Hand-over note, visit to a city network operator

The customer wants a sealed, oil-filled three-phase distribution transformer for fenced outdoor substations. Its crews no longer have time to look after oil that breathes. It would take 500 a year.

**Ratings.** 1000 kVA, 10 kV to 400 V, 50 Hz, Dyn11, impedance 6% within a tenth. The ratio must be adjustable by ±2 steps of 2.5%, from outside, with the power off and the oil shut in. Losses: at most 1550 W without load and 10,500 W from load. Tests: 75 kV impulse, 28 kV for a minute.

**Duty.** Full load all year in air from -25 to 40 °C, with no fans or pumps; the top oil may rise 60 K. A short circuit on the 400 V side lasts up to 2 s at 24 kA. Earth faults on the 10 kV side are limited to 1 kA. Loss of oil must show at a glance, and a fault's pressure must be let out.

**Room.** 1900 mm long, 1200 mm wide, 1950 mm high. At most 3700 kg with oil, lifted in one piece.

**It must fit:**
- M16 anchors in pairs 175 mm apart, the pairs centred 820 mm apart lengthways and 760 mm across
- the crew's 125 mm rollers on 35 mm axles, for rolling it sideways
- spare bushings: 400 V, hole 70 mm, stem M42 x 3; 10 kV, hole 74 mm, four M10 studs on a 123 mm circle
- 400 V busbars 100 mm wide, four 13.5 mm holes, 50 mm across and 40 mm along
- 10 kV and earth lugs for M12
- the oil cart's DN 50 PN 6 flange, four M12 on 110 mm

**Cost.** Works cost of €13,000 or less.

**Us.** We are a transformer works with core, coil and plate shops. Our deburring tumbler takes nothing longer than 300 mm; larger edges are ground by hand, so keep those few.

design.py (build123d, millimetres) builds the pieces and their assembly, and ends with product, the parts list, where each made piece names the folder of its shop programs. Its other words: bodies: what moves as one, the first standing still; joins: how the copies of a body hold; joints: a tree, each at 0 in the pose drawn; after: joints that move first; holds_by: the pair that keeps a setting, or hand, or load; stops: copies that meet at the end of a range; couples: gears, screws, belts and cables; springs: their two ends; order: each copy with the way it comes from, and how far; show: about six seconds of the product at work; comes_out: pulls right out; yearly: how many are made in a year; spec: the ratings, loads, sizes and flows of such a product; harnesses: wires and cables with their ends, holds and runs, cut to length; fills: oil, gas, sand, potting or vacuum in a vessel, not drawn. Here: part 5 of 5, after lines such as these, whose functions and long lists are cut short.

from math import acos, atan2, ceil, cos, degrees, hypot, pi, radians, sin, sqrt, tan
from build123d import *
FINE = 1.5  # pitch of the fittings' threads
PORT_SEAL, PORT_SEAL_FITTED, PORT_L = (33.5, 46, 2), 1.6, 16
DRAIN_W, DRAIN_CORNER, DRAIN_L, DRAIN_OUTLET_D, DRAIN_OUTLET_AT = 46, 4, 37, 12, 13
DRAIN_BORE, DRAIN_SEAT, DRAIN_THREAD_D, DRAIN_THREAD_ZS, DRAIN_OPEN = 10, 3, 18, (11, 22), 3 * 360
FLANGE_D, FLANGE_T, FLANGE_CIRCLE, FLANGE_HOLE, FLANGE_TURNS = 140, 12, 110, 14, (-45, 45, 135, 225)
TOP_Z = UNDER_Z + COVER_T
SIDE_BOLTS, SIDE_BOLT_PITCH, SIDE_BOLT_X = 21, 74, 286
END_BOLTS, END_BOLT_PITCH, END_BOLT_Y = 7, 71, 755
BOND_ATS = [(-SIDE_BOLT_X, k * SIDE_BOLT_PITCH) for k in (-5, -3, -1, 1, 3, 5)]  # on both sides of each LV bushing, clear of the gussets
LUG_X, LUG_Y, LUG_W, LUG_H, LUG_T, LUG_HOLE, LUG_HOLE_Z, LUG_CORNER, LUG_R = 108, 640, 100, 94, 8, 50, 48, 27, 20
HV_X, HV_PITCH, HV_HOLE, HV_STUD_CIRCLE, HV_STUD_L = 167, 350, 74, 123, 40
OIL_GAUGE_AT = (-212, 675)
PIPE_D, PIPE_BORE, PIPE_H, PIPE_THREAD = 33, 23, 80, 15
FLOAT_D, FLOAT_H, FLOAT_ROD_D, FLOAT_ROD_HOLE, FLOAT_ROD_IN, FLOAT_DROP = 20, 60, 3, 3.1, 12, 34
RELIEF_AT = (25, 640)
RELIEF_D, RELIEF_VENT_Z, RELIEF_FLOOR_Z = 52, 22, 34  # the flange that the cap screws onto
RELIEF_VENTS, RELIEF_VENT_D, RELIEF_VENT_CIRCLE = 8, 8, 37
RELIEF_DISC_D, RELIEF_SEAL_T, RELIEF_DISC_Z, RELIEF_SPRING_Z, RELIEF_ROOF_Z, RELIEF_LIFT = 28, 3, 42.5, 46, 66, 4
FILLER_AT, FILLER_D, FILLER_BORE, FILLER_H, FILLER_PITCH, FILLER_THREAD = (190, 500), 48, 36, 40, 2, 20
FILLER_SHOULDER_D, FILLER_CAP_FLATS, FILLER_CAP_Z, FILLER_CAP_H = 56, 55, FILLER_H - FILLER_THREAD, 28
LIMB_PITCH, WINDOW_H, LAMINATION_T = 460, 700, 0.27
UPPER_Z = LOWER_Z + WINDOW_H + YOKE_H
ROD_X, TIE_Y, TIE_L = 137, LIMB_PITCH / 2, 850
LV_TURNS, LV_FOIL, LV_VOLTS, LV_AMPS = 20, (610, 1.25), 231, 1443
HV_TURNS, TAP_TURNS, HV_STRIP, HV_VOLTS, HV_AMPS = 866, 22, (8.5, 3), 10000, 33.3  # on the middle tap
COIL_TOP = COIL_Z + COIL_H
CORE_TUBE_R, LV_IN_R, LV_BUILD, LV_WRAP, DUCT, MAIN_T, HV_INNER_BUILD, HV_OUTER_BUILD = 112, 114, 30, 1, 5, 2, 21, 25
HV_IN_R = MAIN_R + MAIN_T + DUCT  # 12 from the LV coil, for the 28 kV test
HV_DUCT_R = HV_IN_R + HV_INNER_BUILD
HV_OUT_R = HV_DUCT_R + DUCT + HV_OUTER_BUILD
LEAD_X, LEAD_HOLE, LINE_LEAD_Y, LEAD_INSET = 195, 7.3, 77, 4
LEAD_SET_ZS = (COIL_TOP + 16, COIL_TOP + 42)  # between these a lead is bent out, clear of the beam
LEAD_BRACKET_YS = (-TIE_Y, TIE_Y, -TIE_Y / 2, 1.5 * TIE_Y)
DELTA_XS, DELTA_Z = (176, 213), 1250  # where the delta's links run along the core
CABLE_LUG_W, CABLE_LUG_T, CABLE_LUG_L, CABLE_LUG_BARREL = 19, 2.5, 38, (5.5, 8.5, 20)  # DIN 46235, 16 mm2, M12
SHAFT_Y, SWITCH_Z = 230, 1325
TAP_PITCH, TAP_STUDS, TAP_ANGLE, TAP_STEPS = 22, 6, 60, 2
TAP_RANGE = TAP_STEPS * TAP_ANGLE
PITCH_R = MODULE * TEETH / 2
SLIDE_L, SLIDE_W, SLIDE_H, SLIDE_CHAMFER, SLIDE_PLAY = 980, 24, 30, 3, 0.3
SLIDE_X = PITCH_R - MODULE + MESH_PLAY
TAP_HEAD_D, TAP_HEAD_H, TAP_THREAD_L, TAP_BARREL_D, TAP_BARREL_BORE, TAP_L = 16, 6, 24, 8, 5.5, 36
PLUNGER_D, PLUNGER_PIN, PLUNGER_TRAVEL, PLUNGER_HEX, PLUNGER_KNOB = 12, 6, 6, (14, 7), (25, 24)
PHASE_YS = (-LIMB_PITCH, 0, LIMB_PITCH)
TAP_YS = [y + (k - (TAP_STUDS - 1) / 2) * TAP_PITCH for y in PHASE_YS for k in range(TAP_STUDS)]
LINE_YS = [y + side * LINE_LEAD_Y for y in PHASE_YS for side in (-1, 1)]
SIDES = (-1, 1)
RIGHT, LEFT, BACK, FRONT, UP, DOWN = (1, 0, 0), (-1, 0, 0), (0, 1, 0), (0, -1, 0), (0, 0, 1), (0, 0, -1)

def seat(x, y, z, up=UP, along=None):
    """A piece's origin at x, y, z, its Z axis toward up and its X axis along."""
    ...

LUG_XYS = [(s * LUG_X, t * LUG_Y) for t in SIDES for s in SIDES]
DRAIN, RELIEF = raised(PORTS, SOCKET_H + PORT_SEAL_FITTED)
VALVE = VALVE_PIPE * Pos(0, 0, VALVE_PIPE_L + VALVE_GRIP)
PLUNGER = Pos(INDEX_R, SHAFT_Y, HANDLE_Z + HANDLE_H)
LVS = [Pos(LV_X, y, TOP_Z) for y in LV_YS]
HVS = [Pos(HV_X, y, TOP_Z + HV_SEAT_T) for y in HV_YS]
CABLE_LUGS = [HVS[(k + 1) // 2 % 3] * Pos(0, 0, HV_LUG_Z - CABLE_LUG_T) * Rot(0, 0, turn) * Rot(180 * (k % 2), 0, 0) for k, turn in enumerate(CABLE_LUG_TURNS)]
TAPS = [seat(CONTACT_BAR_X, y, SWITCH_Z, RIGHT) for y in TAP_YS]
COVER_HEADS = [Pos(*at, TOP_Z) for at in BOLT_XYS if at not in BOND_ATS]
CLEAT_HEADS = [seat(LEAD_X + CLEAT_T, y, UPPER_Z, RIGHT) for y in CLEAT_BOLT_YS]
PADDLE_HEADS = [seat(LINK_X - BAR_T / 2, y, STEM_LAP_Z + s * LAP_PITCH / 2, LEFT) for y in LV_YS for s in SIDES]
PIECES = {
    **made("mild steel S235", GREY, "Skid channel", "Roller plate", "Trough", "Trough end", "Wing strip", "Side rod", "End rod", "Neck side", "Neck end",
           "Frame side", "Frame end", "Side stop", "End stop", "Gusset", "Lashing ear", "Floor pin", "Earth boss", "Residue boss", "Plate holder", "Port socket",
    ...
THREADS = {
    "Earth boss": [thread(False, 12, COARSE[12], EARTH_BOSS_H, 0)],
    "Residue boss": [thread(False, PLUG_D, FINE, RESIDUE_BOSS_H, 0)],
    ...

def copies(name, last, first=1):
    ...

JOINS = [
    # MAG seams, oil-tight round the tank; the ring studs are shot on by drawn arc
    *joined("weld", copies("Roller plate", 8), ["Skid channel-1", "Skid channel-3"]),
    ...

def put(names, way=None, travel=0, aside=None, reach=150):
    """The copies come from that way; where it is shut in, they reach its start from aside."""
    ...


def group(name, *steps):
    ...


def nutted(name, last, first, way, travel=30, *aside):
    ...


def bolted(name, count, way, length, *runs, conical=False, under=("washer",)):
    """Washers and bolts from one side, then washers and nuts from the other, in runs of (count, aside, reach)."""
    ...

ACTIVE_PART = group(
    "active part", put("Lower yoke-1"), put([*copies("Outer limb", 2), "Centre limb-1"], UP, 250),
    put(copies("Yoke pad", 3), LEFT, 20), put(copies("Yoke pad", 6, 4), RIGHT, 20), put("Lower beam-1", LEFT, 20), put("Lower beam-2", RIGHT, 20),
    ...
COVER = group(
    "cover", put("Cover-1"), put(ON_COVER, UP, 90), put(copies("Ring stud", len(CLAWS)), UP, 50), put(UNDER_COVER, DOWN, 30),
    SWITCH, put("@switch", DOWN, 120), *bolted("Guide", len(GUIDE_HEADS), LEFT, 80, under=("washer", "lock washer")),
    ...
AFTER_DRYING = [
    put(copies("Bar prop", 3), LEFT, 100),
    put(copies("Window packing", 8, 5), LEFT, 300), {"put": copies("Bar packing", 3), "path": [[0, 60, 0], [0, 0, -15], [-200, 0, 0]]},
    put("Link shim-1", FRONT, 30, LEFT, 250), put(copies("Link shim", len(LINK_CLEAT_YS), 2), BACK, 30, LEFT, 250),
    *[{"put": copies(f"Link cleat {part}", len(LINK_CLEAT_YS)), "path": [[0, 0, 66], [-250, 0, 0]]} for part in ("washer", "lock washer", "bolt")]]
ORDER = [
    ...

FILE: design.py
    put("Rating plate-1", RIGHT, 50), put(copies("Plate screw", 4), RIGHT, 20), put("Cover gasket-1", UP, 20), put(copies("Foot buffer", 4), UP, 1400),
    group("hung active part", ACTIVE_PART, put("@active part"), put(copies("Hanger shim", 4), UP, 20), COVER, put("@cover", UP, 100),
          *[put(copies(f"Hanger {part}", k + 1, k), DOWN, 45, way, 200) for k, way in ((1, LEFT), (3, RIGHT)) for part in ("washer", "bolt")],
          put(copies("Cleat post", 2) + copies("Lead bracket", len(LEAD_BRACKET_YS)), RIGHT, 120), put("Cleat-1", RIGHT, 130), *bolted("Paddle", len(PADDLE_HEADS), LEFT, 70, conical=True),
          *[put(names, DOWN, 30, RIGHT) for names in (copies("Lug washer", 3), copies("Cable lug", 6)[::2], copies("Cable lug", 6)[1::2],
                                                      copies("Lug conical washer", 3), copies("Stem nut", 9, 7))],
          put("Cleat-2", RIGHT, 130), *[put(copies(f"Cleat {part}", len(CLEAT_HEADS)), RIGHT, 210) for part in ("washer", "lock washer", "bolt")],
          *AFTER_DRYING),
    put("@hung active part", UP, 1400),
    *bolted("Cover", len(COVER_HEADS), UP, 40, (SIDE_BOLTS - len(BOND_ATS), LEFT, 300), (SIDE_BOLTS, RIGHT, 300), (END_BOLTS, FRONT), (END_BOLTS, BACK)),
    put(copies("Bond strap", len(BOND_ATS)), LEFT, 60), *bolted("Bond", len(BOND_ATS), UP, 50, (len(BOND_ATS), LEFT, 300)),
    group("float", put("Float-1"), put("Float rod-1", UP, 20), put("Float guide-1", UP, 60), put("Marker-1", UP, 20)), put("@float", UP, 80),
    put("Dome gasket-1", UP, 60), put("Gauge dome-1", UP, 60), put("Dome washer-1", UP, 70), put("Gauge nut-1", UP, 80),
    group("relief valve", put("Relief body-1"), group("relief disc", put("Relief disc-1"), put("Relief seal-1", DOWN, 10)), put("@relief disc", UP, 40),
          put("Relief spring-1", UP, 40), put("Relief cap-1", UP, 20)),
    put("Port seal-2", UP, 20), put("@relief valve", UP, 30), put("Thermometer-1", UP, 90),
    group("filler cap", put("Filler cap-1"), put("Filler gasket-1", DOWN, 20)), put("@filler cap", UP, 20),
    put(copies("Flag", 4), UP, 90), put(copies("Flag bolt", 8), FRONT, 62), *nutted("Flag", 8, 1, BACK, 20),
    put(copies("Stem washer", 3), UP, 70), put(copies("Stem washer", 6, 4), UP, 70), put(copies("Stem nut", 12, 10), UP, 70),
]


# Leads
# Supply: 10 kV, 57.7 A, on the three HV stems. The coils lie in delta, 33.3 A each: a coil starts on its own stem and ends on the next.
# The six tap studs of a phase are led to its inner and its outer coil by turns, so that the bridge closes the break on 910, 888, 866, 844 or 822 turns.
# Output: 400 V, 1443 A, by bars and flexibles to the four LV stems.
# The fuses and the guarding of the bare terminals belong to the station; the tap switch is worked only with the supply off.

LINE_LAYERS = [("inner", HV_IN_R + LEAD_INSET), ("outer", HV_OUT_R - LEAD_INSET)]  # start, finish
TAP_LAYERS = [("inner", HV_DUCT_R - LEAD_INSET), ("outer", HV_DUCT_R + DUCT + LEAD_INSET)]  # both sides of the break


def lead(name, net, layer, y, terminal, mouth, run, holds=()):
    """From the top of that layer of an HV coil, through the cleats, into the barrel whose mouth is given.

    The wire is copper under crepe paper, and is cold pressure welded to the coil's aluminium
    """
    coil, radius = layer
    phase = round(y / LIMB_PITCH) + 1
    x = sqrt(radius ** 2 - (y - PHASE_YS[phase]) ** 2)
    low, high = LEAD_SET_ZS
    rise = round(UPPER_Z - COIL_TOP - (high - low) + hypot(LEAD_X - x, high - low))
    return {"name": name, "after": "Stem nut-9",
            "ends": {"coil": {"on": f"HV {coil} coil-{phase + 1}", "by": "weld", "at": [x, y, COIL_TOP], "out": UP},
                     "terminal": {**terminal, "at": mouth.origin, "out": mouth.z_dir}},
            "holds": {"cleat": {"by": "Cleat-2", "at": [LEAD_X, y, UPPER_Z], "along": UP, "after": "Cleat-2"},
                      **{f"bracket{k}": {"by": f"Lead bracket-{k}", "at": [x, LEAD_BRACKET_YS[k - 1], DELTA_Z], "along": BACK} for k, x in holds}},
            "runs": [{"via": ["coil", rise, [x, y, low], [LEAD_X, y, high], "cleat", *run, "terminal"], "dressed": True}],
            "wires": [[net, "coil.1", "terminal.1", "16 mm2 brown", HV_AMPS]]}


def tap_lead(k, y):
    net = f"{'ABC'[k // TAP_STUDS]}{k % TAP_STUDS + 2}"
    return lead(f"Tap {net}", net, TAP_LAYERS[k % 2], y, {"on": f"Tap stud-{k + 1}", "by": "solder"}, Plane(TAPS[k]).offset(TAP_L),
                [248, [LEAD_X, y, 1215], [122, y, 1274], [122, y, SWITCH_Z]])


def line_lead(k, length, *run, holds=()):
    mouth = Plane(CABLE_LUGS[k] * seat(CABLE_LUG_L, 0, CABLE_LUG_BARREL[1] / 2, RIGHT))
    name, stem = f"{'ABC'[k // 2]} {('start', 'finish')[k % 2]}", (k + 1) // 2 % 3
    lug = {"on": f"HV stem-{stem + 1}", "drawn": f"Cable lug-{k + 1}", "by": "ring M12"}
    return lead(name, "ABC"[stem], LINE_LAYERS[k % 2], LINE_YS[k], lug, mouth, [length, [LEAD_X, LINE_YS[k], 1210], *run], holds)


INNER_RUN, OUTER_RUN = DELTA_XS
LEADS = [
    *[tap_lead(k, y) for k, y in enumerate(TAP_YS)],
    line_lead(0, 305, [LEAD_X, -520, 1290], [HV_X, -440, 1327]),
    line_lead(1, 242, [INNER_RUN, -300, DELTA_Z], "bracket1", 217, [INNER_RUN, -190, DELTA_Z], [HV_X, -120, 1318], holds=[(1, INNER_RUN)]),
    line_lead(2, 237, [176, -77, 1250], [205, -62, 1288], [213, -55, 1327]),
    line_lead(3, 244, [INNER_RUN, 150, DELTA_Z], "bracket2", 123, [INNER_RUN, 262, DELTA_Z], [HV_X, 284, 1318], holds=[(2, INNER_RUN)]),
    line_lead(4, 248, [172, 383, 1250], [HV_X, 425, 1285], [HV_X, 425, 1327]),
    # C's finish rises to the links' height before it turns back, so that it passes outside and above its own tap leads
    line_lead(5, 308, [OUTER_RUN, LINE_YS[5], DELTA_Z], "bracket4", TIE_Y / 2, "bracket2", 1.5 * TIE_Y, "bracket3", TIE_Y / 2, "bracket1",
              135, [OUTER_RUN, -262, DELTA_Z], [HV_X, -284, 1318], holds=[(k, OUTER_RUN) for k in (4, 2, 3, 1)]),
]

RACK_RATIO = radians(PITCH_R)  # mm a degree
RELIEF_Z = RELIEF.position.Z

product = {
    "name": "Sealed oil distribution transformer, 1000 kVA",
    "yearly": 500,
    "pieces": {name: {**piece, "threads": THREADS[name]} if name in THREADS else piece for name, piece in PIECES.items()},
    "bodies": {
        "tank": ["Trough-1"],
        "handle": ["Tap handle-1", "Switch shaft-1", "Pinion-1", "Stop pin-1", "Plunger body-1", *copies("Cross pin", 2), *copies("O ring", 2)],
        "plunger": ["Plunger knob-1"],
        "slide": ["Switch slide-1", *copies("Bridge", 3), *copies("Contact spring", 6)],  # each bridge floats on its two springs
        "float": ["Float-1", "Float rod-1", "Marker-1"],
        "relief disc": ["Relief disc-1", "Relief seal-1"],
        "drain spindle": ["Drain spindle-1", "Spindle O ring-1"],
        "valve disc": ["Valve disc-1"],
        "filler cap": ["Filler cap-1", "Filler gasket-1"],
    },
    "joins": JOINS,
    "joints": [
        {"name": "tap", "type": "hinge", "on": "tank", "moves": "handle", "at": [0, SHAFT_Y, TOP_Z], "axis": UP, "range": [-TAP_RANGE, TAP_RANGE],
         "after": {"unlock": PLUNGER_TRAVEL}, "holds_by": ["Plunger knob-1", "Index plate-1"]},
        {"name": "unlock", "type": "slide", "on": "handle", "moves": "plunger", "at": PLUNGER.position, "axis": UP, "range": [0, PLUNGER_TRAVEL]},
        {"name": "rack", "type": "slide", "on": "tank", "moves": "slide", "at": [SLIDE_X + SLIDE_W / 2, 0, SWITCH_Z], "axis": BACK,
         "range": [-TAP_STEPS * TAP_PITCH, TAP_STEPS * TAP_PITCH]},
        # The oil holds the float against its upper stop
        {"name": "level", "type": "slide", "on": "tank", "moves": "float", "at": [*OIL_GAUGE_AT, TOP_Z + PIPE_H], "axis": UP, "range": [-FLOAT_DROP, 0], "holds_by": "load"},
        {"name": "relief", "type": "slide", "on": "tank", "moves": "relief disc", "at": [*RELIEF_AT, RELIEF_Z + RELIEF_ROOF_Z], "axis": UP, "range": [0, RELIEF_LIFT]},
        {"name": "drain", "type": "screw", "on": "tank", "moves": "drain spindle", "at": DRAIN.position, "axis": LEFT, "pitch": FINE,
         "range": [0, DRAIN_OPEN]},
        {"name": "butterfly", "type": "hinge", "on": "tank", "moves": "valve disc", "at": VALVE.position, "axis": BACK, "range": [0, 90],
         "holds_by": ["Valve disc-1", "Valve body-1"]},
        {"name": "filler", "type": "screw", "on": "tank", "moves": "filler cap", "at": [*FILLER_AT, TOP_Z + FILLER_H], "axis": UP, "pitch": FILLER_PITCH,
         "range": [0, 360 * (FILLER_H - FILLER_CAP_Z) / FILLER_PITCH], "comes_out": True},
    ],
    "stops": [
        *[{"joint": "tap", "at": s * TAP_RANGE, "between": ["Stop pin-1", "Index plate-1"]} for s in SIDES],
        {"joint": "level", "at": 0, "between": ["Float-1", "Float guide-1"]},
        {"joint": "level", "at": -FLOAT_DROP, "between": ["Marker-1", "Float guide-1"]},
        {"joint": "relief", "at": 0, "between": ["Relief seal-1", "Relief body-1"]},
        {"joint": "relief", "at": RELIEF_LIFT, "between": ["Relief disc-1", "Relief cap-1"]},
        {"joint": "drain", "at": DRAIN_OPEN, "between": ["Drain spindle-1", "Spindle circlip-1"]},
    ],
    "couples": [{"follows": "rack", "drive": "tap", "ratio": RACK_RATIO, "between": ["Switch slide-1", "Pinion-1"]}],
    "springs": [{"copy": "Relief spring-1", "from": ["relief disc", [*RELIEF_AT, RELIEF_Z + RELIEF_SPRING_Z]], "to": ["tank", [*RELIEF_AT, RELIEF_Z + RELIEF_ROOF_Z]]}],
    "harnesses": LEADS,
    "fills": [{"in": "Trough-1", "of": "mineral oil", "litres": 750}],
    "order": ORDER,
    "show": [
        {"move": {"unlock": PLUNGER_TRAVEL}, "seconds": 0.4},
        {"move": {"tap": TAP_RANGE}, "seconds": 1},
        {"move": {"tap": -TAP_RANGE}, "seconds": 1.6},
        {"move": {"tap": 0}, "seconds": 1},
        {"move": {"unlock": 0}, "seconds": 0.3},
        {"move": {"relief": RELIEF_LIFT}, "seconds": 0.3},
        {"move": {"relief": 0}, "seconds": 0.3},
        {"move": {"filler": 720, "drain": DRAIN_OPEN, "butterfly": 90, "level": -FLOAT_DROP}, "seconds": 1},
        {"move": {"filler": 0, "drain": 0, "butterfly": 0, "level": 0}, "seconds": 1},
    ],
    "spec": {
        "size": [1710, 1090, 1761],
        "grams": 2960000,
        "kva": 1000, "volts": HV_VOLTS, "amps": 57.7, "secondary_volts": 400, "secondary_amps": LV_AMPS, "hz": 50, "ka": 24, "bil_kv": 75,
        "watts_lost": 12050, "cooling": "ONAN", "ip": "IP00",
        "work": [{"drive": "tap", "by": "hand", "out": "rack", "travel": 2 * TAP_STEPS * TAP_PITCH, "newtons": 60}],  # friction under the six contact springs
        "loads": [
            {"joint": "tap", "newton_metres": 10},
            {"in": "Trough-1", "bar": 0.32},  # relief pressure and the oil's head
            *[{"on": f"Lifting lug-{k + 1}", "newtons": 8200, "way": UP, "at": [x, y, TOP_Z + LUG_HOLE_Z + LUG_HOLE / 2]} for k, (x, y) in enumerate(LUG_XYS)],
        ],
        "flows": [
            {"of": "mineral oil", "bar": 0.35, "in": (DRAIN * Pos(0, 0, 2 - PORT_L)).position, "out": (DRAIN * Pos(DRAIN_W / 2 - 2, 0, DRAIN_OUTLET_AT)).position,
             "open": {"drain": DRAIN_OPEN}, "shut": {"drain": 0}},
            {"of": "mineral oil", "bar": 0.2, "in": (RELIEF * Pos(0, 0, 2 - PORT_L)).position, "out": (RELIEF * Pos(RELIEF_VENT_CIRCLE / 2, 0, RELIEF_VENT_Z + 2)).position,
             "open": {"relief": RELIEF_LIFT}, "shut": {"relief": 0}},
        ],
        "mates": [
            ["LV plate-1", "tank hole 1/2000", LVS[0].position, UP],
            ["HV seat-1", "tank hole 24/250", HVS[0].position, UP],  # 250 A bushings from 12 to 36 kV share this hole and its studs
            ["LV porcelain-1", "bushing 1/2000", LVS[0].position, DOWN],
            ["HV porcelain-1", "bushing 24/250", HVS[0].position, DOWN],
            ["Flag-1", "bar end 100"],
            ["HV stem-1", "stud M12"],
            ["Earth bolt-1", "stud M12"],
            ["Port socket-2", "G1"],
            ["Valve body-1", f"PCD {FLANGE_CIRCLE}"],
        ],
    },
}
